Hello,

We sell outdoor gadgets online and want our own camera drone: four rotors, a 1080p camera on a three-axis stabiliser, for people who film holidays and sports. We expect to sell 20,000 a year.

Most of our returns on such goods are transit damage and small breakages. With its propellers off, the aircraft must fit a 360 x 360 x 210 mm carton (inside), and survive an 80 cm drop in it. Owners fit the propellers and change the battery by hand. Propellers and landing gear must be replaceable without opening the body.

In flight we need 21 minutes of hover from a full charge to an empty one, at 160 W or less. Take-off mass is 1.6 kg at most, with full thrust at least twice the weight. The battery must suit the 11.1 V chargers we already sell, stay below 100 Wh for the couriers, and pass UN 38.3.

In hover the camera must look from 25° above the horizon to straight down, and 25° to either side. It must hold the horizon while the aircraft banks 35°. Film goes on a microSD card that the owner can take out. Our handset sends control at 2.4 GHz and receives pictures at 5.8 GHz.

It will be used in dry weather, up to 40 °C, and left lying in the sun. It should take a 5 g landing on its landing gear, and the camera must not touch a flat floor, however it hangs when switched off.

We can pay 190 euros ex works, with battery, without handset. I take it you have what any firm in this trade has: machining, presses, moulding, an electronics line, and suppliers for castings, composites, tube, extrusions, rubber, motors and cells.

Please send us a proposal.

Regards,
Purchasing

**Design reasoning**

**Twenty-one minutes from one pack**

I start with hover, because it sizes the rotors and the battery. I budget 1,420 g, which is 13.9 N. Four 10 inch propellers sweep 0.203 m², so the ideal hover power is 13.9^1.5 / √(2 × 1.225 × 0.203) = 74 W. The 160 W limit then asks for 46% from battery to air, which small motors and propellers can reach. With 8 inch propellers the same efficiency gives 200 W and only 17 minutes.

The charger fixes 11.1 V, so the pack is three lithium polymer cells in series. At 5.2 Ah it holds 57.7 Wh, and 57.7 / 160 is 21.6 minutes. A pack near the 100 Wh limit would add about 250 g of cells and take the aircraft past 1.6 kg.

Each rotor is a bought 2213 outrunner, driven directly. Full thrust is 8.6 N at 8,750 rpm and takes 0.12 N·m, the motor's peak. Hover needs 3.5 N, so about 0.05 N·m against 0.08 rated. Four motors at 12 A draw 48 A; the cells give 78 A (15 C), and the connector and fuse are rated 60 A.

**A body that fits the carton**

The propellers are 254 mm across. I put the motors on a 390 mm diagonal, which is 276 mm between neighbours and leaves 22 mm between tips. Without propellers the pods span about 320 mm, so the arms needn't fold. Folding arms would save carton space that I don't need, and cost four hinges and flexing power leads.

For the frame I weigh carbon plates and tubes with a cover against two moulded shells that are frame and cover in one. At 20,000 a year and 190 euros the shells win: two mouldings replace the plates, spacers and hood. They are ASA, which stands sunlight, with 1.6 mm walls. The mould asks for 0.5 to 1° of draft on walls and ribs, and 3° where its halves shut on each other in the slots of the arms. The flank vents run square across the aircraft, so that slides can form them.

A weak place in the arm is where the lamp window takes away part of the floor. Suppose the lower shell's two side walls, 14 mm high there, carry the thrust alone: 8.6 N × 75 mm over 2 × 1.6 × 14² / 6 mm³ is 6 MPa. ASA yields at some 40.

The motors stand on the lower shell, four M3 screws each. Their 27.5 mm bells pass through 30 mm rings in the upper shell, so it lifts off with the motors in place. Sixteen screws from below close the shells.

The battery lies in the hull under the main board and slides in from the rear on two rails. Foam strips under the board hold it down. Two side latches catch by about 0.7 mm each and open with finger and thumb. The cap's rim stops the pack before the connector bottoms, so the latches can always close. Case, lid and cap are flame-retardant PC-ABS. The pack board carries the fuse and the switching transistors, so the socket is dead until the power button is pressed.

**What breaks, and what comes off**

The propellers are moulded in PA6-GF30. Two lugs on each motor drive the hub, and a knurled aluminium cap nut clamps it. The nut is turned by hand, and has a 3 mm hole in each side for a pin to tighten it with. Its thread is left-handed on the clockwise rotors, so drag tightens it.

The landing gear is two PC-ABS skids of channel section. One moulding serves both sides, turned round, which saves a mould. A 5 g landing puts about 70 N on them, or 17 N a foot. High in the leg, 90 mm up, the foot stands 37 mm outboard: 0.64 N·m on a section modulus of about 35 mm³, square to the leaning leg, is 18 MPa. Four screws hold each skid from outside.

**A level horizon**

The camera sits in a 58 mm ball. Yaw comes first, then roll, then pitch, each with a gearless hollow-shaft motor. Gears would bring backlash into the picture. The pitch motor, 17 g and 21 mm to the right of the roll axis, asks for 0.0035 N·m; with the arm it stays below 0.01, against 0.03 rated. If a 60 g ball is 3 mm out of balance, pitch needs 0.002 N·m of its 0.015.

A fork could carry the ball on both sides. I carry it on the right only, which saves a second arm and bearing. The price is stiffness, so the roll arm is PA6-GF30, and the band round the ball is solid but for its cable groove. I estimate its first mode near 70 Hz, still to be tested. The rotors turn at about 93 Hz in hover, so the dampers matter.

Yaw housing, yaw arm and roll can are die-cast A380. Milling them from bar would give the same stiffness at a price that this volume doesn't justify. They need draft, and their screw holes are drilled afterwards. The whole gimbal hangs in a moulded tray on four silicone balls, under a stamped 1.2 mm aluminium plate. Two pins, diagonally opposite, keep the tray from tearing off its rubbers.

**Leads**

The leads of the roll motor, pitch motor and camera run through the 3.6 mm bores of the motor shafts before them, and stops just past each range keep them from winding up. The four gimbal plugs have 6, 7, 8 and 9 ways, so they can't be swapped. Each arm has its own speed controller, with short phase leads. The control antennas sit in the front legs, and the bought 5.8 GHz transmitter is under the belly. The roof's harnesses lie in loops, long enough to plug in with the upper shell lifted.

**Building and mending it**

The lamp lenses go into the lower shell first, then arm boards with their motors, main board and front panel. The upper shell is fitted out separately, plugged in and closed. Skids follow. The gimbal is built from the camera outward, its leads threaded at each stage, and is buttoned on as a unit. Battery, propellers and nuts come last.

**Check against the brief**

- Carton: met. About 320 x 320 mm, and 187 mm high over the cap nuts.
- 80 cm drop: missed so far, for want of the carton's insert. The gimbal has no travel lock, so the carton's insert must hold the ball. The carton's height leaves 11.5 mm above and below to stop in, which means 70 g or more, and about 250 MPa in the legs if the aircraft stands on its feet. So the insert must carry hull and arms and keep the feet free; its foam's stiffness and bearing faces are still to be worked out, and the drop tested, before the first shipment.
- By hand: latches and knurled nuts need no tool. Whether finger-tight nuts hold, and come off again after flight, is to be tested.
- Replaceable without opening the body: met. With a skid, its antenna must be peeled off and drawn through the leg's top.
- Hover of 21 minutes at 160 W: not shown yet. 160 W gives 21.6 minutes, but the rotors take about 115 W at their shafts, and whether losses and electronics stay within the other 45 W must be worked out and measured. It empties the pack; landing with a fifth left gives 17.
- Mass: 1,420 g budgeted against 1.6 kg; the pieces' masses must still be summed.
- Thrust: 34.4 N against 13.9 N, or 2.5 times, by calculation; to be tested.
- Battery: 11.1 V and 57.7 Wh, met. Use with the present chargers: missed so far. They need an adapter lead for the pack's blade socket, and for that the buyer must name their plug and say whether they charge without a lead to each cell. UN 38.3 to be tested.
- Camera angles: met. 30° up, 90° down, 30° to each side, and 40° and 45° of roll. Straight down has no reserve when the aircraft noses up to brake, and looking up takes the front propellers into the picture. How much of them shows at 25° up must be worked out from the lens's angle of view; a narrower lens would show less.
- 1080p, microSD and radio bands: met. The card comes out of the ball's top with the camera pointing down. The buyer must still name the handset's control protocol and picture format, which receiver and transmitter have to match.
- 40 °C: to be tested. Vents cool the boards, so the body isn't rainproof.
- Sun: to be tested. The shells are ASA; the PC-ABS skids and battery cap stand sunlight less well, and need a UV-stabilised grade.
- 5 g landing: to be tested. By calculation the legs hold it on four feet; their screws and the shell's pads aren't worked out. All of it on one foot would bring over 70 MPa, and PC-ABS yields at some 55, so the leg needs a deeper or thicker section before release.
- Floor: met. 11 mm under the level ball, about 8 mm under the roll arm's hub at its stop, and still some 5 mm if the dampers sag the 2.5 mm that their pins allow. Tall grass will touch the camera.
- Cost: not costed; pieces, moulds and assembly must be priced against the 190 euros. The moulded shells, the single skid mould, the cast gimbal parts and the bought motors serve it.

The handset's throttle stops the motors, and the battery's button cuts the power. But a hand that reaches for that button passes under the rear propellers, so the flight controller must also stop all four motors on a separate command: both sticks of the handset held down and inward for two seconds. The same sticks fly the aircraft, and half a second in their corners could happen in a hasty descent. In the air this stop drops the aircraft, so the owner's manual must warn of it. The flight controller must do the same by itself when a propeller is blocked, which it can see from the speed that each speed controller reports back over its throttle lead. Both stops are to be tested before release. The model still lacks the carton's insert, the chargers' adapter lead and both of these stops.

design.py (build123d, millimetres) builds the pieces and their assembly, and ends with product, the parts list, where each made piece names the folder of its shop programs. Its other words: bodies: what moves as one, the first standing still; joins: how the copies of a body hold; joints: a tree, each at 0 in the pose drawn; after: joints that move first; holds_by: the pair that keeps a setting, or hand, or load; stops: copies that meet at the end of a range; cables: drawn only; order: each copy with the way it comes from, and how far; show: about six seconds of the product at work; comes_out: pulls right out; limbs: a latch, tab or flap that bends as part of its piece; yearly: how many are made in a year; spec: the ratings, loads, sizes and flows of such a product; drives: what moves each axis; tools: tool points with their payload; balances: it walks, flies, swims or balances. Part 1 of 4:

FILE: design.py
"""Camera quadcopter with a three-axis gimbal. x points forward, y to the left; the feet stand on z = 0."""

import functools
import math
from bisect import bisect

from build123d import *


# ---- Airframe. An arm's sizes run u along it from the aircraft's middle, and v across it toward the flank.
ARM = 195
ARM_ANGLES = (45, 135, 225, 315)  # front left, rear left, rear right, front right
ARM_HANDS = (1, -1, 1, -1)  # 1: the flank lies to the arm's left, and its rotor turns clockwise
WALL = 1.6
DRAFT = 1
SHUT_OFF = 3  # the draft of openings where the halves of a mould shut on each other
CORNER_R, ROOT_R = WALL / 2, WALL / 4  # inside corners between walls, and at the roots of ribs and bosses
HULL_SEAM, POD_SEAM, SEAM_RUN = 155, 144.5, 96  # the seam falls from the middle to the pods' height over this much of y
ARM_ROWS = [  # u, half width, bottom, top, fullness below and above the seam
    (20, 21, 120.5, 160.5, 2.5, 2.6),
    (60, 18, 120.5, 163, 2.4, 2.6),
    (90, 16, 125, 159.5, 2.4, 2.6),
    (120, 16, 129, 156.5, 2.6, 2.5),
    (150, 17.7, 130, 155.5, 3, 2.3),
    (175, 20.5, 129.7, 156.3, 3.3, 2.3),
    (ARM, 21, 129, 156.5, 3.3, 2.3),
]
POD_REACH = 22.3
HULL_ROWS = [  # x, half width, bottom, top, fullness below and above the seam
    (-70, 43.5, 99.5, 170.5, 5.2, 3),
    (-40, 45, 99.5, 177.5, 5.2, 3.4),
    (0, 48.5, 99.5, 180, 5.2, 4.6),
    (35, 45, 99.5, 179.7, 5.5, 3.9),
    (67, 34, 99.5, 170, 7, 3.4),
]
HULL_TUCK = 6.5  # the flanks lean in by this much toward the belly
NOSE = (66.3, 100, 190, 24)  # reach; radius in plan, below the seam and above it
TAIL = (67.5, 95, 400, 18)
HULL_EDGE, ROOT_BLEND = 2, 6.5
RIB_PLACES = (0, 5, 10, 15, 20, 25, 30, 35, 40, 45, 50, 55, 60, 66, 73, 81, 90, 100, 112, 125, 138, 150, 161, 171, 179, 185)
TIP_RIBS, RIB_POINTS = 9, 41
GAP = 0.15  # between a panel and its opening
LEAD_IN = 0.4
LINE_W, LINE_DEEP = 0.6, 0.25  # styling grooves
POD_LINE_R = 31
ARM_LINE = [(165, -24), (161, -15.5), (156.5, -8.5), (149, -3.6), (135, -1.2), (115, 0.4), (95, 1.6), (85, 4), (80, 8.5), (78.3, 14), (78.5, 21)]
VENT_U, VENT_V, VENT_PITCH, VENT_W, VENT_COUNT = 84.7, 16.3, 3.2, 1.2, 5  # the slots run square across the aircraft, the way of the slides
VENT_ROWS = ((136.3, 143), (147.3, 151.3))
VENT_FRAME = (78.4, 101, 134.3, 153.2)  # from u, to u, bottom, top
GILL_XS, GILL_W, GILL_Z = (8.5, 12, 15.5), 1.6, (130.5, 147)
PINHOLE_D, PINHOLE_ZS = 1.2, (132, 139)  # between the gills of the left flank
ARM_SLOTS = (((100, -1.6), (109.5, -2.4)), ((113, -2.7), (122.5, -3.4)), ((126, -3.7), (136.5, -4.6)))
ARM_SLOT_W, ARM_SLOT_R, ARM_SLOT_Z = 2.1, 0.6, (161, 153)  # their pins: width at the root, corner radius, heights of root and tip
LENS_OUTLINE = [(161.5, -7.5), (161.5, 10.8), (120.5, 9.7), (120.5, 2.6), (150, -0.6)]
LENS_CORNER, LENS_BOTTOM, LENS_SEAT, LENS_WALL, LENS_RIBS = 2.4, 127.3, 134.5, 1.2, (135, 148)
MOTOR_Z, MOTOR_RING = 139, 30
MOTOR_HOLES = [(9.5, 45), (8, 135), (9.5, 225), (8, 315)]  # radius and angle: the 16 x 19 pattern
MOTOR_WELL, MOTOR_SCREW_SEAT = 5.9, 136
POD_SCREWS = [(176.7, -10), (176.7, 10), (212.3, 0)]
ROOT_SCREW = (92.7, -2)
SCREW_WELL, SCREW_SEAT = 4.7, 136.5
PILOT, CLEAR, BOSS = 1.7, 2.5, 4.8  # for 2.2 thread-forming screws
SMALL_PILOT, SMALL_CLEAR = 1.6, 2.2  # for 2 mm screws
INSERT_D, INSERT_LONG, INSERT_BOSS = 3, 3, 5.8  # M2 heat-set inserts, drawn at the size of their hole; the knurl stands out beyond it and melts in
BRIDGE_Z, BRIDGE_T, BRIDGE_PITCH, BRIDGE_W = 146, 2, 15, 8
ESC_U, ESC_HALF, ESC_Z, ESC_T, ESC_SCREWS = (108, 170.5), 11.5, 138, 1.2, (112.5, 166.5)
WALL_RIB_US, TAB_US = (104, 118, 131, 146, 159), (124.5, 152.5)
ROOF_RIB_US, ROOF_RIB_Z = (79, 111.3, 140, 168), 149
FRAME_XS, SOLDER_ROOM = (-27, 4.5, 27), 2  # ribs round the battery; they end so far under the main board, clear of its power wires' joints
LINTEL_RIB = (-70, -59)  # it ties the mouth's roof to the tail
BAY_RAIL_Y, BAY_WALL_TOP, BAY_PLAY = 16, 117.5, 0.2  # the battery slides on two rails, between two low walls
MOUTH_X, MOUTH_HALF, MOUTH_TOP = -55, 42, 146
PANEL_X, PANEL_HALF, PANEL_FOOT, PANEL_BOTTOM, PANEL_CORNER = (52, 72), 29, 26, 103.5, 9
PANEL_SCREW, PANEL_EAR_Z, PANEL_EAR_D, PANEL_STOP = (54.5, 32.5), 146, 6.2, (56.4, 14)  # two ears above, two stops behind its foot
COVER_X, COVER_LONG, COVER_HALF = 17, 70.5, 37.5
DECK_Z, DECK_FRONT = 164, 56  # the sunken roof under the top cover
COVE_Z, COVE_STEP, COVE_SINK = 170, 6, 0.05  # the radius behind its wall: from this height up, in sections so far apart; its toes run so deep into the walls
HOOKS, HOOK_W, HOOK_T, BARB = ((-24, 25), (40, 29.5)), 6, 1.2, 0.6
ROOF_POST_X, ROOF_POST_TOP = 14, 178.6
GPS_X, GPS_SIZE, GPS_LEAD, GPS_HOLE = -14, 32, (34, 12), 9  # the hole passes the lead's plug
PAD_Z = 98.7  # the belly's pads

# ---- Skids
SKID_BOW = 295  # radius of the skid in plan
SKID_RIM = [(-10, 108.5), (7, 107), (16, 105.6), (32, 101), (50, 92.8), (70, 82.3), (90, 68.7), (100, 61.7), (110, 55.9), (127, 50.3), (145, 49)]  # z, y of the channel's open side
LEG_ROWS = [(20, 66.4, 4.4, 8.4), (32, 65.8, 4.2, 8.4), (50, 64.3, 4.1, 8.8), (70, 61.9, 4.1, 8.6), (90, 57.4, 4.7, 9.4), (100, 54.2, 5.6, 10.8), (110, 51.3, 6.9, 13.3), (127, 50, 8.2, 16.9)]  # z, x, half width, depth
LEG_SKEW = 0.32  # of the half width
RAIL_Z, RAIL_HALF, RAIL_DEEP, RAIL_BEND = 7, 4.4, 9, 10
TOP_RAIL_Z, TOP_RAIL_HALF, TOP_RAIL_DEEP = 22.7, 2.4, 5.2
RUNG_X, RUNG_D = 19.7, 3
LEG_WEBS = (30, 64, 98)
LEG_TOP, LEG_PLATE, SEAT_DRAFT = 127, 3, 0.6
LEG_SCREWS = ((53, 55.5), (45.5, 44.5))  # far apart across the leg
LEG_PILOT, LEG_CLEAR, LEG_BOSS, LEG_THREAD = 2.3, 3.2, 6, 11  # for 2.9 thread-forming screws
LEG_PAD = [(40.6, 41), (49, 41), (59, 43.4), (58.6, 57.5), (55.2, 63.2), (48.8, 63.2), (41.2, 52)]  # the walls round a leg's pocket stand on this outline
LEG_POCKET = [*LEG_PAD[:2], (55.2, 43.3), (59.4, 43.3), *LEG_PAD[3:]]  # it leaves a wall to the battery's mouth
FOOT_AT, FOOT_TURN, FOOT_SIZE, FOOT_T = (58.5, 105.3), -11, (16.5, 5.5), 2

# ---- Rotors: heights from the motor's mounting face
BELL_D, BELL_Z, CROWN_TOP, PROP_SEAT, STUD_D, STUD_TOP = 27.5, (5, 25), 28, 29.8, 6, 42.3
MOTOR_BASE, MOTOR_SHAFT, MOTOR_BEARING, STATOR_D, STACK_Z = 3.5, 4, (9, 4), 22, (8, 21)
LUG_R, LUG_W, LUG_TOP = (6.2, 9.6), 3.4, 32.3
HUB_D, HUB_H, HUB_BORE = 14.5, 8, 6.1
BLADE_ROWS = [  # radius; leading and trailing edge; their heights over the hub's middle; thickness
    (4.5, 4, -4, 0, 0, 4.2),
    (11, 5.6, -5.4, 2.2, -1.7, 3.8),
    (21, 10.4, -9.4, 5.8, -5, 3.2),
    (32, 11.9, -13.4, 6.7, -6, 2.9),
    (46, 11.8, -14.2, 5.6, -4.7, 2.7),
    (62, 11.3, -13.2, 4.1, -2.9, 2.4),
    (80, 10, -11.3, 2.8, -1.8, 2),
    (100, 7.5, -8.4, 1.6, -1.1, 1.6),
    (115, 5.2, -6, 0.9, -0.7, 1.3),
    (123, 3.5, -4.2, 0.5, -0.5, 1.1),
    (127, 1.2, -1.8, 0.2, -0.2, 1),
]
BLADE_LAND = 0.8  # the edges are blunt enough to fill
BLADE_STATIONS = (4.5, 7.5, 11, 15, 20, 26, 32, 39, 47, 56, 66, 77, 88, 99, 108, 115, 120, 123.5, 125.7, 127)
NUT_D, NUT_NECK, NUT_KNURL, NUT_TOP, NUT_FLAT, NUT_DOME = 16.7, 13.5, (1.6, 8), 10.5, 7, 9
NUT_DRILL, NUT_THREAD, NUT_PIN = 7.8, 6.2, (3, 3.4, 5)  # heights over the seat; the tommy hole's size, depth and height
NUT_SPIGOT, HUB_RECESS = (9, 2.5), (10, 2.8)  # diameter and depth: the nut reaches into the hub and takes 7 of the stud

# ---- Battery
CASE_X, CASE_HALF, CASE_Z, CASE_CORNER, CASE_WALL = (-64, 42), 31, (104.5, 141.5), 9, 1.4
CASE_NOSE = 0.9  # the chamfer that leads the battery into its bay
CELL, CELL_Z, CELL_PAD_T = (94, 54, 10), 107.3, 4  # the lid squeezes the pad by 30%
CELL_X = CASE_X[0] + CASE_WALL + 0.6
TAB, TAB_Y, TAB_SLOT = (5, 10, 0.3), 18.5, (11.2, 1)  # a cell's two tabs, cut to length, and their plated slots in the pack board
TAB_PAD_T, PACK_T, PACK_HALF, PACK_CORNER = 2, 1.6, 28.2, 6.5  # the pack board stands before the cells, and squeezes a pad between them by 30%
PACK_X, PACK_Z, PACK_TOP = CELL_X + CELL[0] + 0.7 * TAB_PAD_T, CELL_Z + 1.5 * CELL[2], CASE_Z[1] - CASE_WALL - 0.1
PACK_RIBS = ((-26.3, 136), (10.5, 122), (26.3, 136))  # y and top of the ribs that back the pack board
RUNNER_Y, RUNNER_W, RUNNER_H = 11, 8, 0.4  # on the lid
STRIP_X, STRIP_T = (-50, 36), 3  # foam under the main board: the runners squeeze it by 30%, and it holds the battery down on its rails
FUSE, FUSE_AT = (4.5, 12.4), (14.2, 5.1)  # side and length; its place on the pack board. A pack that blows it is scrapped
CAP_ROWS = [  # x, half width at top and bottom, bottom, top, corner radii at top and bottom
    (-55.5, 41.6, 36.6, 99.8, 145.6, 6, 18),
    (-61.5, 40.4, 35.9, 100.1, 145.3, 6.4, 17.5),
    (-66.5, 39, 35, 100.6, 144.9, 6.8, 16.5),
    (-70.3, 37.4, 33.8, 101.8, 144.2, 7, 15.2),
    (-72.7, 35.6, 32.2, 104, 142.8, 6.5, 13.4),
    (-73.7, 33.2, 29.8, 107, 140.6, 5.5, 11.2),
]
CAP_FACE = CAP_ROWS[-1][0]
LATCH_Z, LATCH_ROOT, LATCH_Y, LATCH_HOOK_Z = (112.3, 125.2), -67.5, 37.7, (118.5, 124)
LATCH_BARB, LATCH_STOP = 0.8, (-52.5, 35.3)  # x and y of the rib on the case that ends the latch's travel
LATCH_TURN, LATCH_LEAN = 3.9, 0.13  # a latch bends by this angle, about a line in the cap's leaning flank
CAP_SCREW, CAP_LUG_X, CAP_LUG_BOTTOM = (34.3, 137.3), (-53.4, -51.6), 132.5  # two screws through lugs on the case hold the cap
CAP_PILOT_Y, CAP_PILOT_Z, CAP_PILOT_PLAY = 19, 129, 0.1  # six ribs centre it on the case
BUTTON_Y, BUTTON_Z, BUTTON_R = 23.7, 131, 9.5
GAUGE_YS, GAUGE_SLOT = (-12.4, -6.2, 0, 6.2, 12.4), (9, 2.6, 133.5)  # length, width, height
GAUGE_X, GAUGE_T, GAUGE_SIZE, GAUGE_Z, GAUGE_SCREWS = -67.4, 1, (60, 17), 129.5, ((-12, 124), (12, 124))
SWITCH_HIGH, SWITCH_STROKE = 1.5, 0.25
BUTTON_PAD, BUTTON_GAP = (3, 1), 0.7  # foam in the gap between stem and switch takes up their tolerances
PLUG_HALF, PLUG_Z, BLADE_PITCH, PACK_LEAD_Y = 11, 131, 12, 24
PLUG_GAP = 0.8  # the cap's rim, not the plug, ends the battery's way, so the latches always close

# ---- Boards in the body
MAIN_Z, MAIN_T, MAIN_X, MAIN_HALF, MAIN_SCREW = 144, 1.6, (-51, 52), 45, 38
PLUG_X, BLADE_SLOT, WIRE_HOLE = CASE_X[1] + 4, (6.4, 1.2), 1.7  # plated, for the battery plug and the 16 AWG wires
FC_SIZE, FC_T, FC_MOUNT, FC_LIFT, FC_BALL_D = 42, 1.2, 17.5, 6, 5.5  # it floats on four silicone balls
FC_Z = MAIN_Z + MAIN_T + FC_LIFT
FOAM_SIZE, FOAM_T = 22, 6
RECEIVER_AT, RECEIVER_SIZE = (30, 7), (12, 22, 3.5)
ROOF_Z, ROOF_T, ROOF_SCREWS = 159, 1, ((18, 29.5), (-34, 22.5))
ROOF_LAMPS = ((8, 29.5), (-12, 29), (-41.5, 13), (-45, 4.5))
SHIELD_T = 0.5

# ---- Gimbal
BALL_X, BALL_Z, BALL_R, BALL_WALL, BALL_FLAT = 33, 40, 29, 1.5, 23.8
YAW_X = 17
PLATE_X, PLATE_T, PLATE_Z, PLATE_BEND_R = (-27, 51), 1.2, 87.5, 1.5
PLATE_ARCH, PLATE_SLOPE, PLATE_LIP = 11.5, 60, (35, 45, 3.2)  # half width of the arch's top; its slope; where the lip starts, its angle and length
PLATE_WINDOW = (40, 42)
PLATE_SCREWS = ((45.5, 0), (-20, -5), (-20, 5))
DAMPER_XS, DAMPER_Y, DAMPER_D, DAMPER_NECK, DAMPER_GROOVES = (-11, 43), 28, 14, 7, (2.2, 6.7)
TRAY_X, TRAY_HALF, TRAY_Z, TRAY_LEDGE, TRAY_OPENING = (-40, 50.5), 35.3, (75.4, 84.8), 78.6, 35
TRAY_BAY, TRAY_POSTS, LID_T = 8.3, 80, 1
TRAY_SCREWS, LID_SEAT, LID_LEAD, LID_WINDOW = ((-33.5, -22), (-33.5, 12), (43.5, 0)), 82.9, (-33, 25), (-14, 11.5)  # the window's rear edge and half width
GIMBAL_BOARD_T, PLUG_RIB_X = 0.8, -8  # a rib across the tray backs the board under the plugs of motors and camera
YAW_RANGE, ROLL_RANGE, PITCH_RANGE, STOP_SPARE, ROLL_SPARE = (-30, 30), (-45, 40), (-30, 90), 4, 2  # the stops lie so many degrees further, and save the cables
ROLL_TOOTH, ROLL_NOTCH = (14.4, 16.2, 14), 2.1  # from radius, to radius, angle; it runs in a notch so deep in the top of the can's rim
YAW_LUG, PITCH_LUG, LUG_SWEEP = (15, 17, 2.5), (13.5, 14.8, 1.8), 20  # from radius, to radius, height; their angle
HOUSING_D, HOUSING_RIBS, HOUSING_LUGS, LUG_T = 32.6, 28, (22, 38), 1.9
GIMBAL_MOTOR, PITCH_MOTOR = (28, 18.5), (23, 12)  # diameter and length
GIMBAL_PCD, GIMBAL_PLATE, GIMBAL_BORE, GIMBAL_BEARING = 14, 2.8, 3.6, (5, 8, 2.5)
MOTOR_LEAD_R, MOTOR_LEAD_D, LEAD_SLOT = 6.6, 2.6, (5.6, 3.2)  # where a motor's lead leaves its base; the yaw housing's slot for it and its plug, from radius and width
NECK_THREAD, NECK_DRILL = 4.6, 5.3
MOUNT_T = 1.5  # under the gimbal motors' screws
CUP_R = 0.5  # at the floor of the ball's cup; it clears the pitch motor's base
YAW_ARM_Z, YAW_ARM_D, NECK_HALF, NECK_FRONT, NECK_TOP, NECK_SCREW = (70.8, 74.5), 29, 8.7, -8.5, 60.5, (-20.5, 5.2)
CAN_X, CAN_D, CAN_FLOOR, CAN_CHAMFER, DISC_D, DISC_T = (-25.5, -5.4), 32, -21.5, 0.5, 21, 0.5
ROLL_FACE = CAN_FLOOR + GIMBAL_MOTOR[1] - BALL_X  # from here on, sizes run from the ball's centre
BAND_CENTRE, BAND_R, BAND_HALF = (-2.5, 1.2), (29.3, 34.2), (7, 11.5)  # half its height at the waist and at the ends
ROLL_FLOOR, ROLL_POCKET = 3, 24  # under the roll rotor's screws, and the room for their heads
HUB_FACE, HUB_FLOOR, HUB_DS = -33, -27.5, (32.5, 26.5, 24)
BALL_SCREW = (-7.5, 20)  # one from the right above, one from the left below
BALL_SEAT = 2  # under their heads
BALL_VENTS = ((-5, 3, 6), (3, 3, 6), (-8, 6.8, 4), (-1, 6.8, 7), (-3, 10.8, 8))  # x, y, length
REAR_VENT_YS, REAR_VENT_Z = (2.8, 6.6, 10.4), (8.6, 11.4)
BEZEL_D = 31
CAMERA_BOARD_X, SENSOR_X, CAMERA_T, SENSOR_HALF = -13, 2, 1, (12, 13.5)
CAMERA_HALF, CAMERA_HIGH, CAMERA_TOP = 13, 15.5, (7.5, 21.3)  # the camera board; a tongue at its top carries the card
CAMERA_SCREW, COLUMN_D, WEB_X, WEB_T, WEB_W = (10, 10.5), 4.4, -0.7, 1.6, 4  # the frame that both boards are screwed to
EAR_Y, EAR_Z, EAR_R = -10, 17.8, 2.6  # its two ears
CARD, CARD_SOCKET, CARD_MOUTH, CARD_OUT, CONTACT_PITCH = (11, 15, 0.8), (12, 11.4, 1.4), 20.3, 4, 1.1  # a microSD card and its socket
CARD_X, NAIL_NOTCH = CAMERA_BOARD_X - CARD_SOCKET[2] / 2, (2.8, 7)  # behind the slot in the ball's top
VTX_X, VTX_HALF, VTX_BOTTOM, VTX_SCREW = (-53, -30), 26, 92.2, (-48.5, 21)
VTX_SOCKET, VTX_PINHOLES = (20, 95.8), ((-42, -22.5), (-37.5, -20))

# ---- Wiring: the middles of plugs and pads. At the arms, u runs outward and w to the left of it
HARNESS_HOLE, HARNESS_SLOT = (-20, 36), (-2, 5, 6)  # from x, to x and width of the slot, which passes the plugs
ANTENNA_HOLE, ANTENNA_HOLE_D = (47, 50), 3.2  # it passes the antenna
ANTENNA_AT, ANTENNA_SIZE = (54.6, 61), (2.5, 7)  # on the top web of each front leg
BUSH_D, SLEEVE_X, SLEEVE_D, SLEEVE_LONG = 8, -22, (3.8, 4.7), 6.3  # they line the castings' cable holes
POWER_PADS, ARM_PLUGS = ((44, 6.4), (44, 11.2)), ((46, -6), (41, -12.6))  # on the main board: plus and minus; throttle and lights
ESC_PADS = ((119, 4.8), (119, 9.3), (117.5, -5), (117.5, -8.8))  # the same four on the arm board
PHASE_U, PHASE_WS = 154.5, (-6.8, 0, 6.8)
FC_PLUG_X, FC_PLUG_YS, FC_GIMBAL_X, LINK_X = 17.2, (7, -7), -10.5, -39
ROOF_PLUGS, GIMBAL_PLUG, VTX_PLUG = ((6, 31), (-6, 31.2)), (-8, 37), (-14, 28)
LOOP_X, LOOP_ZS = 45, (152.5, 161.5)  # the roof's leads lie in loops, so that it can be plugged in when lifted off
STAGE_PLUGS = {"yaw": (-5.3, -6.5), "camera": (-11, 6), "roll": (-11, -5.6), "pitch": (-5.3, 5.1)}  # of 6, 7, 8 and 9 ways, so that they can't be swapped
CAMERA_PLUG, SENSOR_PLUG_Z = (-9.5, 0), -11.5
PLUG_MOUTH, PLUG_AXIS, PLUG_TOP = 3, 1.6, 4.3  # of a side-entry plug: from its middle to its mouth, and its wires' height; the height of a top-entry one


# ---- Sculpted bodies
def along(rows, x):
    """The sizes at x, on smooth curves through the rows."""
    x = min(max(x, rows[0][0]), rows[-1][0])
    k = min(bisect([row[0] for row in rows], x), len(rows) - 1) - 1
    before, a, b, after = rows[max(k - 1, 0)], rows[k], rows[k + 1], rows[min(k + 2, len(rows) - 1)]
    step = b[0] - a[0]
    t = (x - a[0]) / step
    lead = t * (1 - t) ** 2 * step / (b[0] - before[0]) * (k > 0)
    trail = t * t * (t - 1) * step / (after[0] - a[0]) * (k + 2 < len(rows))
    return [p + t * t * (3 - 2 * t) * (q - p) + lead * (q - o) + trail * (r - p) for o, p, q, r in zip(before[1:], a[1:], b[1:], after[1:])]


def seam(y):
    """The seam's height: two equal arcs, then level."""
    fall, y = HULL_SEAM - POD_SEAM, min(abs(y), SEAM_RUN)
    radius = (SEAM_RUN**2 + fall**2) / (4 * fall)
    sag = radius - math.sqrt(radius**2 - min(y, SEAM_RUN - y) ** 2)
    return HULL_SEAM - sag if y < SEAM_RUN / 2 else POD_SEAM + sag


def off_oval(across, up, half, high, fullness):
    return math.hypot(across, up) * (1 - 1 / (((across / half) ** fullness + (up / high) ** fullness) ** (1 / fullness) + 1e-9))


def blended(radius, distances):
    return -radius * math.log(sum(math.exp(-d / radius) for d in distances))


def off_skin(x, y, z):
    """How far a point lies outside the skin: the hull between nose and tail, blended into the four arms."""
    y, mid = abs(y), seam(y)
    rise, above = abs(z - mid), int(z > mid)
    half, bottom, top, *full = along(HULL_ROWS, x)
    high = top - mid if above else mid - bottom
    flank = off_oval(y, rise, half - (not above) * HULL_TUCK * min(rise / high, 1.2) ** 2, high, full[above])
    ends = [way * x - end[0] + y * y / 2 / end[1] + rise * rise / 2 / end[2 + above] for way, end in ((1, NOSE), (-1, TAIL))]
    distances = [blended(-HULL_EDGE, [flank, *ends])]
    for u, v in ((x + y, x - y), (x - y, x + y), (y - x, x + y), (-x - y, x - y)):
        u, v = u / math.sqrt(2), v / math.sqrt(2)
        half, bottom, top, *full = along(ARM_ROWS, u)
        past = (max(u - ARM, 0) + max(40 - u, 0)) * half / POD_REACH
        distances.append(off_oval(math.hypot(v, past), rise, half, max(top - mid if above else mid - bottom, 5), full[above]))
    return blended(ROOT_BLEND, distances)


def on_skin(start, way):
    """Where a line from inside meets the skin."""
    near, far = 0, 4
    while off_skin(*(s + far * w for s, w in zip(start, way))) < 0:
        near, far = far, far + 4
    low, high = (off_skin(*(s + t * w for s, w in zip(start, way))) for t in (near, far))
    while abs(high) > 1e-7:
        near, far, low = far, far - high * (far - near) / (high - low), high
        high = off_skin(*(s + far * w for s, w in zip(start, way)))
    return Vector(*start) + Vector(*way) * far


def skin_normal(p):
    return Vector(*(off_skin(*(p + e)) - off_skin(*(p - e)) for e in (Vector(0.3, 0, 0), Vector(0, 0.3, 0), Vector(0, 0, 0.3)))).normalized()


@functools.cache
def skin_ribs(arm_angle):
    """The sections of one quarter: pairs of ribs from keel to crest that stand in the aircraft's middle planes at the root, square to the arm further out, and fan round the pod."""
    places = [(u, 90 - 45 * (1 - min(u / 150, 1)) ** 2) for u in RIB_PLACES]
    places += [(RIB_PLACES[-1] + (ARM - RIB_PLACES[-1]) * math.sin(math.pi / 2 * k / TIP_RIBS), 90 - 90 * k / TIP_RIBS) for k in range(1, TIP_RIBS + 1)]
    sections = []
    for u, sweep in places:
        x, y = u * math.cos(math.radians(arm_angle)), u * math.sin(math.radians(arm_angle))
        start, pair = (x, y, seam(y) - 1 - 7 * max(1 - u / 90, 0) ** 2), []
        deep, high = (abs(on_skin(start, (0, 0, way)).Z - start[2]) for way in (-1, 1))
        for side in (-1, 1):
            out = Vector(1, 0, 0).rotate(Axis.Z, arm_angle + side * sweep)
            wide = (on_skin(start, tuple(out)) - Vector(start)).length
            turns = [math.pi * (k / (RIB_POINTS - 1) - 0.5) for k in range(RIB_POINTS)]
            points = [on_skin(start, tuple((out * wide * math.cos(t) + Vector(0, 0, math.sin(t) * math.hypot(high * math.sin(t / 2 + math.pi / 4), deep * math.cos(t / 2 + math.pi / 4)))).normalized())) for t in turns]
            pair.append([(p, skin_normal(p)) for p in points])
        sections.append(pair)
    return sections


@functools.cache
def skin(depth=0.0):
    """The airframe's outer body, or the body that lies so deep inside it."""
    faces = []
    for angle in ARM_ANGLES[:2]:
        steps = list(range(RIB_POINTS))
        wires = [Wire([Edge.make_spline([p - n * depth for p, n in rib], parameters=steps) for rib in (a, b[::-1])]) for a, b in skin_ribs(angle)]
        faces += Shell.make_loft(wires).faces()
    return Solid(Shell(faces + [face.mirror(Plane.XZ) for face in faces])).fix()


@functools.cache
def beside_seam(side, gap=0.0):
    """All that lies above (1) or below (-1) the seam."""
    reach = 200
    points = [(y, seam(y) + side * gap) for y in (SEAM_RUN * k / 4 for k in range(-4, 5))]
    edge, far = POD_SEAM + side * gap, POD_SEAM + side * 80
    with BuildPart() as half:
        with BuildSketch(Plane.YZ):
            with BuildLine():
                for arc in (points[:3], points[2:7:2], points[6:]):
                    ThreePointArc(*arc)
                Polyline(points[-1], (reach, edge), (reach, far), (-reach, far), (-reach, edge), points[0])
            make_face()
        extrude(amount=reach, both=True)
    return half.part


# ---- Features that mouldings share
def lean(height, angle=DRAFT):
    return abs(height) * math.tan(math.radians(angle))


def polar(r, angle):
    return r * math.cos(math.radians(angle)), r * math.sin(math.radians(angle))


def both_sides(*points):
    return [(x, side * y) for x, y in points for side in (1, -1)]


def four_corners(*points):
    return [(end * x, y) for x, y in both_sides(*points) for end in (1, -1)]


def post(at, root, tip, d, angle=DRAFT / 2, plane=Plane.XY):
    """A boss or a core pin along z, d across at its tip."""
    foot, high = Plane((*at, root), z_dir=(0, 0, 1 if tip > root else -1)), abs(tip - root)
    return plane * (Solid.make_cone(d / 2 + lean(high, angle), d / 2, high, foot) if angle else Solid.make_cylinder(d / 2, high, foot))


def drafted(sketch, root, tip, angle=DRAFT, plane=Plane.XY):
    """A sketch that lies at the height root, drawn to the height tip; it narrows on the way."""
    way = (0, 0, 1 if tip > root else -1)
    with BuildPart() as prism:
        extrude(Pos(0, 0, root) * sketch, amount=abs(tip - root), dir=way)
        if angle:
            draft([face for face in prism.faces() if abs(face.normal_at().Z) < 0.5], Plane((0, 0, root), z_dir=way), angle)
    return plane * prism.part


def outline(points, corner=0.0, grow=0.0):
    with BuildSketch() as shape:
        Polygon(*points, align=None)
        if grow:
            offset(amount=grow, kind=Kind.INTERSECTION)
        if corner:
            fillet(shape.vertices(), corner + grow)
    return shape.sketch


def oblong(x0, x1, y0, y1, corner=0.0):
    return outline([(x0, y0), (x1, y0), (x1, y1), (x0, y1)], corner)


def slot(a, b, width):
    with BuildSketch() as shape:
        SlotCenterPoint(((a[0] + b[0]) / 2, (a[1] + b[1]) / 2), b, width)
    return shape.sketch


def sector(inner, outer, start, sweep):
    with BuildSketch() as shape:
        with BuildLine():
            a, b = (CenterArc((0, 0), r, start, sweep) for r in (inner, outer))
            Line(a @ 0, b @ 0)
            Line(a @ 1, b @ 1)
        make_face()
    return shape.sketch


def rib(a, b, root, tip, thick=1.1, plane=Plane.XY):
    """A rib from a to b, so thick at its free edge."""
    a, b = Vector(a), Vector(b)
    across = (b - a).normalized().rotate(Axis.Z, 90) * (thick / 2 + lean(tip - root, DRAFT / 2))
    return drafted(outline([a - across, b - across, b + across, a + across]), root, tip, DRAFT / 2, plane)


def turned(points, plane=Plane.XY):
    """A body of revolution from (radius, height over the plane) points."""
    with BuildPart() as body:
        with BuildSketch(Plane.XZ):
            Polygon(*points, align=None)
        revolve(axis=Axis.Z)
    return plane * body.part


def lead_in(d, face, way, plane=Plane.XY):
    """The chamfer at the mouth of a bore about the plane's axis; way points out of the bore."""
    deep = face - way * (LEAD_IN + 0.3)
    return turned([(0, face + way * 0.3), (d / 2 + LEAD_IN + 0.3, face + way * 0.3), (d / 2 - 0.3, deep), (0, deep)], plane)


def on_arms(shapes):
    """Shapes in an arm's own sizes, set on all four arms."""
    return [Rot(0, 0, angle) * (shape if hand > 0 else shape.mirror(Plane.XZ)) for angle, hand in zip(ARM_ANGLES, ARM_HANDS) for shape in shapes]


def mirrored(shapes, plane=Plane.XZ):
    return [*shapes, *(shape.mirror(plane) for shape in shapes)]


def arm_point(arm, u, v, z):
    return tuple(Vector(u, v * ARM_HANDS[arm], z).rotate(Axis.Z, ARM_ANGLES[arm]))


def motor_holes():
    return [(ARM + polar(r, angle)[0], polar(r, angle)[1]) for r, angle in MOTOR_HOLES]


def bridge_screws():
    return [(ROOT_SCREW[0], ROOT_SCREW[1] + side * BRIDGE_PITCH / 2) for side in (1, -1)]


# ---- Shells
@functools.cache
def styling_lines():
    """The grooves round each pod and along each arm."""
    with BuildPart() as blades:
        with BuildSketch(Plane.XY.offset(120)):
            with BuildLine():
                Spline(*ARM_LINE)
                CenterArc((ARM, 0), POD_LINE_R, 130, 100)
            trace(line_width=LINE_W)
        extrude(amount=45)
    return [groove for blade in on_arms(blades.solids()) for groove in (blade - skin(LINE_DEEP)).solids()]


def vent_plane(u):
    """On an arm's flank; it faces the aircraft's middle plane."""
    return Plane((u, VENT_V, 0), x_dir=polar(1, -ARM_ANGLES[0]), z_dir=polar(1, -ARM_ANGLES[0] - 90))


@functools.cache
def arm_vents(side):
    """One row of slots in each arm's flank, with its half of the frame round them."""
    (bottom, top), (u0, u1, low, high) = VENT_ROWS[side > 0], VENT_FRAME
    edge = high if side > 0 else low
    pins = [drafted(oblong(-VENT_W / 2, VENT_W / 2, bottom, top, 0.4), -3, 5, DRAFT / 2, vent_plane(VENT_U + k * VENT_PITCH)) for k in range(VENT_COUNT)]
    with BuildPart() as frame:
        with BuildSketch(vent_plane(u1).offset(-3)):
            with Locations((0, edge)):
                Rectangle((u1 - u0 - 1.5) * math.cos(math.radians(ARM_ANGLES[0])), LINE_W, align=(Align.MAX, Align.MAX if side > 0 else Align.MIN))
                Rectangle(LINE_W, abs(edge - POD_SEAM) + 1, align=(Align.MAX, Align.MAX if side > 0 else Align.MIN))
        extrude(amount=22)
    return on_arms(pins) + [groove for blade in on_arms([frame.part]) for groove in (blade - skin(LINE_DEEP)).solids()]


def gills():
    """The slots in both flanks, and the two pinholes in the left one."""
    xs = [end * x for x in GILL_XS for end in (1, -1)]
    slots = mirrored([drafted(oblong(x - GILL_W / 2, x + GILL_W / 2, *GILL_Z, 0.6), 55, 45.5, DRAFT / 2, Plane.XZ) for x in xs])
    return slots + [post((0, z), -55, -44.5, PINHOLE_D, plane=Plane.XZ) for z in PINHOLE_ZS]


def mouth(grow=0.0):
    """The room for the battery's cap; it widens to the rear, the way of its slide."""
    half, top = MOUTH_HALF + grow, MOUTH_TOP + grow
    slope = lean(top - 95, DRAFT / 2)
    with BuildPart() as room:
        add(drafted(oblong(-ARM, MOUTH_X + grow + slope, -half - slope, half + slope), 95, top, DRAFT / 2))
        draft(room.faces().sort_by(Axis.X)[1:-1], Plane.YZ.offset(MOUTH_X), DRAFT / 2)
        fillet([edge for edge in room.edges() if edge.center().Z > top - 1 and abs(edge.center().Y) > 1], 5 + grow)
        fillet(room.faces().sort_by(Axis.X)[-1].edges().sort_by(Axis.Z)[1:], CORNER_R + grow)
    return room.part


def bay():
    """The battery's way through the mouth and the ribs, with room for its latches."""
    half, bottom, top = CASE_HALF + 0.15, CASE_Z[0] - 0.2, 152
    with BuildPart() as room:
        add(drafted(oblong(MOUTH_X - 1.8, CASE_X[1] - 2, -half - 0.3, half + 0.3), top, bottom, DRAFT / 2))
        fillet([edge for edge in room.edges().group_by(Axis.Z)[0] if abs(edge.center().Y) > 1], CASE_CORNER - 0.3)
        add(drafted(oblong(MOUTH_X - 1.6, MOUTH_X + 4, -LATCH_Y - 0.4, LATCH_Y + 0.4), top, LATCH_HOOK_Z[0] - 0.5, DRAFT / 2))
    return room.part


def bay_guides():
    """The rails and walls that lead the battery from the mouth to its plug."""
    rear, front = MOUTH_X + WALL / 2, CASE_X[1] - 4
    side = CASE_HALF - lean(CASE_Z[1] - CASE_WALL - BAY_WALL_TOP, DRAFT / 2) + BAY_PLAY + 0.55
    return mirrored([rib((rear, y), (front, y), 98, top) for y, top in ((BAY_RAIL_Y, CASE_Z[0]), (side, BAY_WALL_TOP))])


def panel_outline(grow=0.0):
    with BuildSketch() as shape:
        Polygon((-PANEL_HALF - grow, 160), (-PANEL_FOOT - grow, PANEL_BOTTOM - grow), (PANEL_FOOT + grow, PANEL_BOTTOM - grow), (PANEL_HALF + grow, 160), align=None)
        fillet(shape.vertices().group_by(Axis.Y)[0], PANEL_CORNER + grow)
    return shape.sketch


def panel_opening(grow=0.0):
    return drafted(panel_outline(grow), *PANEL_X, 0, Plane.YZ)


def leg_pockets(corners, grow=0.0):
    with BuildPart() as pocket:
        add(drafted(outline(corners, 2.5, 0.3 + grow), 105, LEG_TOP + grow))
        fillet(pocket.edges().group_by(Axis.Z)[-1], ROOT_R + grow)
    return mirrored(mirrored([pocket.part]), Plane.YZ)


def hull_frame():
    """What stands in the hull round the battery: the frames, the mouth's walls, the legs' pads and the guides."""
    with BuildPart() as frame:
        add([rib((x, -55), (x, 55), 98, MAIN_Z - SOLDER_ROOM) for x in FRAME_XS])
        add([mouth(WALL), rib(*[(x, 0) for x in LINTEL_RIB], MOUTH_TOP + 1, HULL_SEAM - 2), *leg_pockets(LEG_PAD, WALL)])
        add(bay(), mode=Mode.SUBTRACT)
        add(bay_guides())
    return frame.part


def belly_screws():
    return [*PLATE_SCREWS, *both_sides(VTX_SCREW)]


@functools.cache
def lower_outside():
    """The lower shell as seen from below: the skin with its pads, recesses, windows and grooves."""
    wells = [(at, MOTOR_WELL, MOTOR_SCREW_SEAT) for at in motor_holes()] + [(at, SCREW_WELL, SCREW_SEAT) for at in (*POD_SCREWS, ROOT_SCREW)]
    with BuildPart() as body:
        add(skin())
        add(styling_lines(), mode=Mode.SUBTRACT)
        add([post(at, 100.6, PAD_Z, 6, 10) for at in (*belly_screws(), (0, 0))])
        add(on_arms([post(at, 120, seat, d) for at, d, seat in wells]), mode=Mode.SUBTRACT)
        add(on_arms([drafted(outline(LENS_OUTLINE, LENS_CORNER, 0.25), 125, LENS_SEAT + 1, DRAFT / 2)]), mode=Mode.SUBTRACT)
        add([mouth(), *leg_pockets(LEG_POCKET)], mode=Mode.SUBTRACT)
        add([post(at, LEG_TOP - 1, LEG_TOP + LEG_THREAD, LEG_PILOT) for at in four_corners(*LEG_SCREWS)], mode=Mode.SUBTRACT)
        add([post(at, LEG_TOP - 1, LEG_TOP + WALL + 0.5, ANTENNA_HOLE_D) for at in four_corners(ANTENNA_HOLE)], mode=Mode.SUBTRACT)
        add([post(at, PAD_Z - 1, CASE_Z[0] + 0.5, SMALL_PILOT) for at in belly_screws()], mode=Mode.SUBTRACT)
    return body.part


@functools.cache
def lower_inside():
    """The lower shell's room, round its bosses and ribs."""
    holes, shell_screws = motor_holes(), (*POD_SCREWS, ROOT_SCREW)
    arm = [post(at, 120, MOTOR_Z, MOTOR_WELL + 2.8) for at in holes]
    arm += [rib(a, b, 125, MOTOR_Z - 2) for a, b in zip(holes, holes[1:] + holes[:1])]
    arm += [post(at, 120, SCREW_SEAT + WALL, SCREW_WELL + 2.6) for at in shell_screws]
    arm += [post(at, SCREW_SEAT, POD_SEAM + (at != ROOT_SCREW), BOSS) for at in shell_screws]
    arm += [rib((POD_SCREWS[2][0] + 1.5, 0), (ARM + POD_REACH, 0), 134, POD_SEAM + 0.5, 2.6)]
    arm += [post((u, 0), 125, ESC_Z, BOSS) for u in ESC_SCREWS]
    arm += [drafted(outline(LENS_OUTLINE, LENS_CORNER, 1.7), 126, LENS_SEAT, DRAFT / 2)]
    arm += [rib((u, side * (along(ARM_ROWS, u)[0] - 3.8)), (u, side * 22), 128, POD_SEAM - 1) for u in WALL_RIB_US for side in (1, -1)]
    harness_slot = drafted(Pos(*HARNESS_HOLE) * slot((HARNESS_SLOT[0], 0), (HARNESS_SLOT[1], 0), HARNESS_SLOT[2]), 114, 100, DRAFT / 2)
    with BuildPart() as room:
        add(skin(WALL))
        add(hull_frame(), mode=Mode.SUBTRACT)
        roots = room.edges(Select.NEW).filter_by_position(Axis.Z, 0, MOUTH_TOP + WALL + 1)
        fillet(roots.filter_by_position(Axis.X, -ARM, MOUTH_X - 7), CORNER_R)  # round the mouth
        fillet(room.edges().filter_by(lambda edge: edge in roots), ROOT_R)
        add(on_arms(arm), mode=Mode.SUBTRACT)
        add([post(at, LEG_TOP, LEG_TOP + LEG_THREAD + 1.5, LEG_BOSS) for at in four_corners(*LEG_SCREWS)], mode=Mode.SUBTRACT)
        add([post(at, 102, MAIN_Z, BOSS) for at in four_corners((MAIN_SCREW, MAIN_SCREW))], mode=Mode.SUBTRACT)
        add([post(at, 105, PANEL_EAR_Z, BOSS) for at in both_sides(PANEL_SCREW)], mode=Mode.SUBTRACT)
        add([post(at, 99, CASE_Z[0] - 0.4, BOSS) for at in belly_screws()], mode=Mode.SUBTRACT)
        add([panel_opening(), harness_slot])
        add(mirrored([rib((PANEL_STOP[0] - 7, PANEL_STOP[1]), PANEL_STOP, 99, PANEL_BOTTOM + 3, 1.4)]), mode=Mode.SUBTRACT)
        add(on_arms([post(at, MOTOR_Z + 1, MOTOR_SCREW_SEAT - 1, 3.3) for at in holes] + [post(at, POD_SEAM + 2, SCREW_SEAT - 1, CLEAR) for at in shell_screws]))
        add(on_arms([post((u, 0), ESC_Z + 1, ESC_Z - 6, PILOT) for u in ESC_SCREWS]))
        add([post(at, MAIN_Z + 1, MAIN_Z - 7, PILOT) for at in four_corners((MAIN_SCREW, MAIN_SCREW))])
        add([post(at, PANEL_EAR_Z + 1, PANEL_EAR_Z - 7, PILOT) for at in both_sides(PANEL_SCREW)])
    return room.part


def make_lower_shell():
    with BuildPart() as shell:
        add(lower_outside())
        add(beside_seam(-1), mode=Mode.INTERSECT)
        add(lower_inside(), mode=Mode.SUBTRACT)
        add(arm_vents(-1) + gills(), mode=Mode.SUBTRACT)
    return shell.part


def cover_prism(grow, bottom, top=185):
    with BuildPart() as prism:
        for z in (bottom, top):
            wider = grow + lean(z - DECK_Z) * (1 if z > DECK_Z else -1)
            with BuildSketch(Plane.XY.offset(z)), Locations((COVER_X, 0)):
                Ellipse(COVER_LONG + wider, COVER_HALF + wider)
        loft(ruled=True)
    return prism.part


def well(grow=0.0):
    """The recess that the top cover closes: down to the deck, and open at the nose."""
    with BuildPart() as deck:
        add(drafted(oblong(-70, DECK_FRONT - grow, -60, 60), 140, DECK_Z + WALL - grow))
        fillet(deck.edges().group_by(Axis.Z)[-1].sort_by(Axis.X)[-1], CORNER_R + WALL - grow)
    with BuildPart() as recess:
        add(cover_prism(grow, 148))
        add(deck.part, mode=Mode.SUBTRACT)
        fillet(recess.edges(Select.NEW).sort_by(Axis.Z)[1:], CORNER_R + grow)
    return recess.part


def cove(wall, edges):
    """The inside radius along the edges in which a wall meets the skin."""
    path, sections = Wire(edges), []
    count = round(path.length / COVE_STEP)
    for k in range(count + 1):
        p = path @ (k / count)
        a, b = -skin_normal(p), wall.faces().sort_by_distance(p)[0].normal_at(p)
        centre, back = p + (a + b) * (CORNER_R - COVE_SINK) / (1 + a.dot(b)), p - (a + b) * WALL / 4
        arc = [centre - way.normalized() * CORNER_R for way in (a, a + b, b)]
        sections.append(Wire([Edge.make_three_point_arc(*arc), Edge.make_line(arc[-1], back), Edge.make_line(back, arc[0])]))
    return Solid.make_loft(sections)


def arm_slot(a, b):
    """The pin that opens a slot in an arm's back."""
    a, b = Vector(a), Vector(b)
    end = (b - a).normalized() * ARM_SLOT_W / 2
    across = end.rotate(Axis.Z, 90)
    with BuildPart() as pin:
        add(drafted(outline([a - end - across, b + end - across, b + end + across, a - end + across]), *ARM_SLOT_Z, SHUT_OFF))
        fillet(pin.edges().group_by(Axis.Z)[1], ARM_SLOT_R)
    return pin.part


def arm_tabs():
    """Tabs that locate the upper shell in the lower one."""
    tabs = []
    for u in TAB_US:
        tab, root = ([(u + end, along(ARM_ROWS, u + end)[0] - WALL - inset) for end in (-half, half)] for half, inset in ((3.5, 0.85), (3.8, 0.35)))
        tabs += [rib(*tab, POD_SEAM + 2, POD_SEAM - 2.5), rib(*root, POD_SEAM + 10, POD_SEAM + 0.3, 2.4)]
    return on_arms(mirrored(tabs[::2])), on_arms(mirrored(tabs[1::2]))


@functools.cache
def upper_outside():
    """The upper shell as seen from above."""
    deck_holes = [post(at, DECK_Z + 3, DECK_Z - 1, 4) for at in both_sides(*ROOF_LAMPS)] + [post(GPS_LEAD, DECK_Z + 3, DECK_Z - 1, GPS_HOLE)]
    hook_slots = [drafted(oblong(x - HOOK_W / 2 - 0.2, x + HOOK_W / 2 + 0.2, y - HOOK_T - BARB - 0.3, y + 0.1), DECK_Z + 3, DECK_Z - 1, DRAFT / 2) for x, y in HOOKS]
    with BuildPart() as body:
        add(skin())
        add(styling_lines(), mode=Mode.SUBTRACT)
        add(well(), mode=Mode.SUBTRACT)
        add(post((ROOF_POST_X, 0), DECK_Z + 1, ROOF_POST_TOP, 3.4))
        add(on_arms([post((ARM, 0), 160, POD_SEAM + 1.5, MOTOR_RING)] + [arm_slot(a, b) for a, b in ARM_SLOTS]), mode=Mode.SUBTRACT)
        add(deck_holes + mirrored(hook_slots), mode=Mode.SUBTRACT)
    return body.part


@functools.cache
def upper_inside():
    """The upper shell's room, round its bosses and ribs."""
    u0, _, u2, u3 = ROOF_RIB_US
    arm = [post((ARM, 0), 160, POD_SEAM + 3, MOTOR_RING + 2.6)]
    arm += [post(at, 160, POD_SEAM - 1, BOSS) for at in POD_SCREWS]
    arm += [rib((POD_SCREWS[2][0] + 1.5, 0), (ARM + POD_REACH, 0), 156, POD_SEAM - 0.5, 2.6)]
    arm += [post(at, 165, BRIDGE_Z + BRIDGE_T, BOSS) for at in bridge_screws()]
    arm += [rib((u, -21), (u, 21), 165, ROOF_RIB_Z) for u in ROOF_RIB_US]
    arm += [rib((u2, -15 * side), (u3, 17 * side), 160, ROOF_RIB_Z + 0.5) for side in (1, -1)]
    arm += [rib((66, -17 * side), (u0, 14 * side), 172, ROOF_RIB_Z + 5) for side in (1, -1)] + [rib((66, -21), (66, 25), 174, ROOF_RIB_Z + 5.5)]
    with BuildPart() as room:
        add(skin(WALL))
        add(well(WALL), mode=Mode.SUBTRACT)
        add(cove(well(WALL), [edge for edge in room.edges(Select.NEW) if edge.center().Z > COVE_Z]), mode=Mode.SUBTRACT)
        add(on_arms(arm) + arm_tabs()[1], mode=Mode.SUBTRACT)
        add([post(at, DECK_Z + 1, ROOF_Z + ROOF_T, BOSS - 0.4) for at in both_sides(*ROOF_SCREWS)], mode=Mode.SUBTRACT)
        add(on_arms([post(at, POD_SEAM - 2, POD_SEAM + 5.8, PILOT) for at in POD_SCREWS] + [post(at, BRIDGE_Z, BRIDGE_Z + BRIDGE_T + 6, PILOT) for at in bridge_screws()]))
        add([post(at, ROOF_Z, ROOF_Z + ROOF_T + 4.6, SMALL_PILOT) for at in both_sides(*ROOF_SCREWS)])
    return room.part


def make_upper_shell():
    with BuildPart() as shell:
        add(upper_outside())
        add(beside_seam(1), mode=Mode.INTERSECT)
        add(upper_inside(), mode=Mode.SUBTRACT)
        add(arm_tabs()[0])
        add(arm_vents(1), mode=Mode.SUBTRACT)
    return shell.part


def cover_hooks():
    """Legs whose notch takes the deck; its lower flank slopes at 45 degrees, so the cover can be prised off."""
    hooks = []
    for x, y in HOOKS:
        inner, tip = y - HOOK_T, DECK_Z - 2.6
        with BuildPart() as hook:
            add(drafted(oblong(x - HOOK_W / 2 - 0.15, x + HOOK_W / 2 + 0.15, inner - 0.15, y + BARB + 0.2), 182, tip, DRAFT / 2))
            with BuildSketch(Plane.YZ.offset(x)):
                Polygon((y, DECK_Z + 0.05), (y + 2, DECK_Z - 1.95), (y + 2, DECK_Z + WALL), (y, DECK_Z + WALL), align=None)
                Polygon((y - 0.2, tip), (y + 2, tip), (y + 2, DECK_Z - 0.9), (y + BARB + 0.1, DECK_Z - 0.9), align=None)
            extrude(amount=HOOK_W, both=True, mode=Mode.SUBTRACT)
        hooks.append(hook.part)
    return mirrored(hooks)


def make_top_cover():
    with BuildPart() as room:
        add(skin(WALL))
        add(cover_hooks(), mode=Mode.SUBTRACT)
    with BuildPart() as cover:
        add(skin())
        add(cover_prism(-GAP, 148), mode=Mode.INTERSECT)
        add(beside_seam(1, GAP / 2), mode=Mode.INTERSECT)
        add(room.part, mode=Mode.SUBTRACT)
    return cover.part

def ear_web():
    """The corners of the web from the panel's back to a screw's pad: two at its root, two at its front edge, one at the rear."""
    x, y = PANEL_SCREW
    root = [(on_skin((40, side, PANEL_EAR_Z), (1, 0, 0)).X - WALL / 2, side) for side in (20, PANEL_HALF - 0.9)]
    return [*root, (root[1][0] - 2.2, root[1][1]), (x + 2.4, y + 1.5), (x - 2.4, y - 1.5)]


def panel_ears():
    (x, y), web = PANEL_SCREW, ear_web()
    with BuildPart() as ear:
        add(drafted(outline(web), PANEL_EAR_Z, PANEL_EAR_Z + WALL, 0))
        add(drafted(oblong(0, 40, PANEL_EAR_Z, PANEL_EAR_Z + WALL), web[0][0] + 0.5, x - 3, DRAFT * 0.7, Plane.YZ), mode=Mode.INTERSECT)
        add(post(PANEL_SCREW, PANEL_EAR_Z, PANEL_EAR_Z + WALL, PANEL_EAR_D, 0))
        with Locations((x, y, PANEL_EAR_Z)):
            Hole(CLEAR / 2)
    return mirrored([ear.part])


def make_front_panel():
    with BuildPart() as panel:
        add(skin())
        add(panel_opening(-GAP), mode=Mode.INTERSECT)
        add(beside_seam(-1, GAP / 2), mode=Mode.INTERSECT)
        add(skin(WALL), mode=Mode.SUBTRACT)
        add(panel_ears())
    return panel.part


def make_bridge():
    """It spans the upper arm and takes the root screw. Its origin lies on its underside."""
    drop = POD_SEAM - BRIDGE_Z
    with BuildPart() as bridge:
        add(drafted(slot((0, -BRIDGE_PITCH / 2), (0, BRIDGE_PITCH / 2), BRIDGE_W), 0, BRIDGE_T))
        add([post((0, 0), 1, drop, BOSS + 0.6), post((0, 0), 1, 5.5, BOSS)])
        add([post((0, 0), drop - 1, 7, PILOT)] + [post(at, -1, 3, CLEAR) for at in both_sides((0, BRIDGE_PITCH / 2))], mode=Mode.SUBTRACT)
    return bridge.part


def lens_room():
    with BuildPart() as room:
        add(drafted(outline(LENS_OUTLINE, LENS_CORNER, -LENS_WALL), LENS_SEAT + 2, LENS_BOTTOM + LENS_WALL))
        fillet(room.edges().group_by(Axis.Z)[0], LENS_CORNER - LENS_WALL - 0.4)
    return room.part


def make_lens():
    with BuildPart() as lens:
        add(drafted(outline(LENS_OUTLINE, LENS_CORNER), LENS_SEAT + 0.5, LENS_BOTTOM))
        fillet(lens.edges().group_by(Axis.Z)[0], LENS_CORNER - 0.4)
        add(drafted(outline(LENS_OUTLINE, LENS_CORNER, 1), LENS_SEAT + 1, LENS_SEAT))
        add(lens_room(), mode=Mode.SUBTRACT)
        add([rib((u, -10), (u, 14), LENS_BOTTOM - 1, LENS_BOTTOM + 0.25, 0.8) for u in LENS_RIBS], mode=Mode.SUBTRACT)
    return lens.part


def make_mirrored_lens():
    with BuildPart() as lens:
        add(make_lens().mirror(Plane.XZ))
    return lens.part


# ---- Skids
def skid_rim(x, z):
    return along(SKID_RIM, z)[0] - x * x / 2 / SKID_BOW


@functools.cache
def behind_skid():
    """All that lies inboard of the channel's open side."""
    with BuildPart() as room:
        for x in (-100, 0, 100):
            with BuildSketch(Plane.YZ.offset(x)):
                with BuildLine():
                    curve = Spline(*[(skid_rim(x, z), z) for z in range(-10, 146, 5)])
                    Polyline(curve @ 1, (0, 145), (0, -10), curve @ 0)
                make_face()
        loft()
    return room.part


def channel(path, wall=0.0):
    """A loft of D sections along (x, z, heading, half width, depth) rows; they reach 2 behind the rim. In the legs their crown leans toward the skid's ends."""
    sections = []
    for x, z, heading, half, deep in path:
        across, half, deep, skew = polar(1, heading + 90), half - wall, deep - wall, LEG_SKEW * abs(heading) / 90 * (abs(x) > RUNG_X)
        shape = [(-1.02, -2 - wall), (-1, 0), (-0.93, 0.45 * deep), (-0.62, 0.86 * deep), (0, deep), (0.62, 0.86 * deep), (0.93, 0.45 * deep), (1, 0), (1.02, -2 - wall)]
        leaning = [(s - skew * max(y, 0) / deep * (1 + 0.85 * s), y) for s, y in shape]
        places = [(x + s * half * across[0], z + s * half * across[1], y) for s, y in leaning]
        points = [Vector(px, skid_rim(px, pz) + y, pz) for px, pz, y in places]
        sections.append(Wire([Edge.make_spline(points), Edge.make_line(points[-1], points[0])]))
    return Solid.make_loft(sections)


def skid_path():
    """From one leg's top down, along the rail and up the other leg."""
    knee, (_, x, half, deep) = RAIL_Z + RAIL_BEND, LEG_ROWS[0]
    path = [(u, RAIL_Z, 0, RAIL_HALF, RAIL_DEEP) for u in (8, 22, 35, 45, 52)]
    path += [(x - RAIL_BEND + polar(RAIL_BEND, turn - 90)[0], knee + polar(RAIL_BEND, turn - 90)[1], turn, RAIL_HALF + (half - RAIL_HALF) * turn / 90, RAIL_DEEP + (deep - RAIL_DEEP) * turn / 90) for turn in (0, 22.5, 45, 67.5, 90)]
    for z in (23, 31, 41, 52, 63, 74, 84, 93, 101, 109, 118, LEG_TOP):
        x, half, deep = along(LEG_ROWS, z)
        path.append((x, z, 90, half, deep))
    return [(-x, z, -heading, half, deep) for x, z, heading, half, deep in path[::-1]] + path


def top_rail_path():
    return [(x, TOP_RAIL_Z, 0, TOP_RAIL_HALF, TOP_RAIL_DEEP) for x in (-64, -32, 0, 32, 64)]


def foot_pads():
    (x, y), half, out = FOOT_AT, FOOT_SIZE[0] / 2 + 0.3, FOOT_SIZE[1] / 2 + 0.6
    slope = lean(half, FOOT_TURN)
    with BuildPart() as pad:
        add(drafted(oblong(x - half - 2, x + half + 2, FOOT_T - lean(10, SEAT_DRAFT), FOOT_T + 4.5), 10 - y, -10 - y, SEAT_DRAFT, Plane.XZ))
        add(drafted(Pos(x, y) * outline([(-half - 0.3, -12), (half + 0.3, -12), (half, out + slope), (-half, out - slope)], 2.8), 0, 10, 0), mode=Mode.INTERSECT)
    return mirrored([pad.part], Plane.YZ)


def leg_seat(y):
    """The height of the drafted face that the skid's screws bear on."""
    return LEG_TOP - LEG_PLATE - lean(y - LEG_POCKET[0][1], SEAT_DRAFT)


def leg_roof():
    y = LEG_POCKET[0][1]
    return drafted(oblong(-70, 70, leg_seat(y + 30), LEG_TOP + 5), -y - 30, -y + 5, SEAT_DRAFT, Plane.XZ)


@functools.cache
def skid_outside():
    rungs = [channel([(x, z, 90, RUNG_D / 2, RUNG_D + 1) for z in (RAIL_Z + RAIL_HALF - 1.2, 17, TOP_RAIL_Z - TOP_RAIL_HALF + 1)]) for x in (-RUNG_X, RUNG_X)]
    with BuildPart() as body:
        add(channel(skid_path()))
        add([channel(top_rail_path()), *rungs])
        add(foot_pads())
    return body.part


@functools.cache
def skid_inside():
    with BuildPart() as room:
        add(channel(skid_path(), WALL))
        add(channel([(0.92 * x, *rest) for x, *rest in top_rail_path()], 1.3))
        add(leg_roof(), mode=Mode.SUBTRACT)
        for z in LEG_WEBS:
            x = along(LEG_ROWS, z)[0]
            add([rib((end * x - 9, z), (end * x + 9, z), -skid_rim(x, z) - 16, -skid_rim(x, z) - 1.6, 1, Plane.XZ) for end in (1, -1)], mode=Mode.SUBTRACT)
        for z, half in ((RAIL_Z, RAIL_HALF), (TOP_RAIL_Z, TOP_RAIL_HALF)):
            add(rib((0, z - half - 2), (0, z + half + 2), -skid_rim(0, z) - 10, -skid_rim(0, z) - 1.5, 1, Plane.XZ), mode=Mode.SUBTRACT)
    return room.part


def leg_plates():
    return mirrored([drafted(outline([(42.2, 41.8), (48.5, 41.8), (57, 44.5), (56.6, 53), (44.4, 53), (42.5, 48)], 1), LEG_TOP - 2 * LEG_PLATE, LEG_TOP, 0) & leg_roof()], Plane.YZ)


def leg_holes():
    return mirrored([post(at, LEG_TOP + 1, LEG_TOP - LEG_PLATE - 0.5, d) for at, d in (*((at, LEG_CLEAR) for at in LEG_SCREWS), (ANTENNA_HOLE, ANTENNA_HOLE_D))], Plane.YZ)


def make_skid():
    with BuildPart() as skid:
        add(skid_outside())
        add(behind_skid(), mode=Mode.SUBTRACT)
        add(skid_inside(), mode=Mode.SUBTRACT)
        add(leg_plates())
        add(leg_holes(), mode=Mode.SUBTRACT)
    return skid.part


def make_foot():
    with BuildPart() as foot:
        with BuildSketch():
            RectangleRounded(*FOOT_SIZE, 2)
        extrude(amount=FOOT_T)
    return foot.part


# ---- Rotors: a bought 2213 outrunner, drawn part by part from its mounting face, with propeller and cap nut
def make_motor_base():
    bearing_d, bearing_w = MOTOR_BEARING
    tube, seat, top = bearing_d / 2 + 1, bearing_d / 2, STACK_Z[1] + 1
    with BuildPart() as base:
        add(turned([(seat, 0), (BELL_D / 2 - 1.6, 0), (BELL_D / 2 - 0.6, 1), (BELL_D / 2 - 0.6, MOTOR_BASE), (tube, MOTOR_BASE), (tube, top), (seat, top), (seat, top - bearing_w), (seat - 0.8, top - bearing_w), (seat - 0.8, 1.2 + bearing_w), (seat, 1.2 + bearing_w)]))
        with Locations(*[polar(*hole) for hole in MOTOR_HOLES]):
            Hole(1.5)
    return base.part


def make_motor_stator():
    """Twelve laminated teeth."""
    with BuildPart() as stator:
        with BuildSketch(Plane.XY.offset(STACK_Z[0])):
            Circle(STATOR_D / 2)
            Circle(STATOR_D / 2 - 0.8, mode=Mode.SUBTRACT)
            with PolarLocations(STATOR_D / 2, 12, 15):
                Rectangle(3, 1.4, mode=Mode.SUBTRACT)
            with PolarLocations(STATOR_D / 2 - 2.6, 12):
                Rectangle(4.4, 1.4)
            Circle(MOTOR_BEARING[0] / 2 + 2)
            Circle(MOTOR_BEARING[0] / 2 + 1, mode=Mode.SUBTRACT)
        extrude(amount=STACK_Z[1] - STACK_Z[0])
    return stator.part
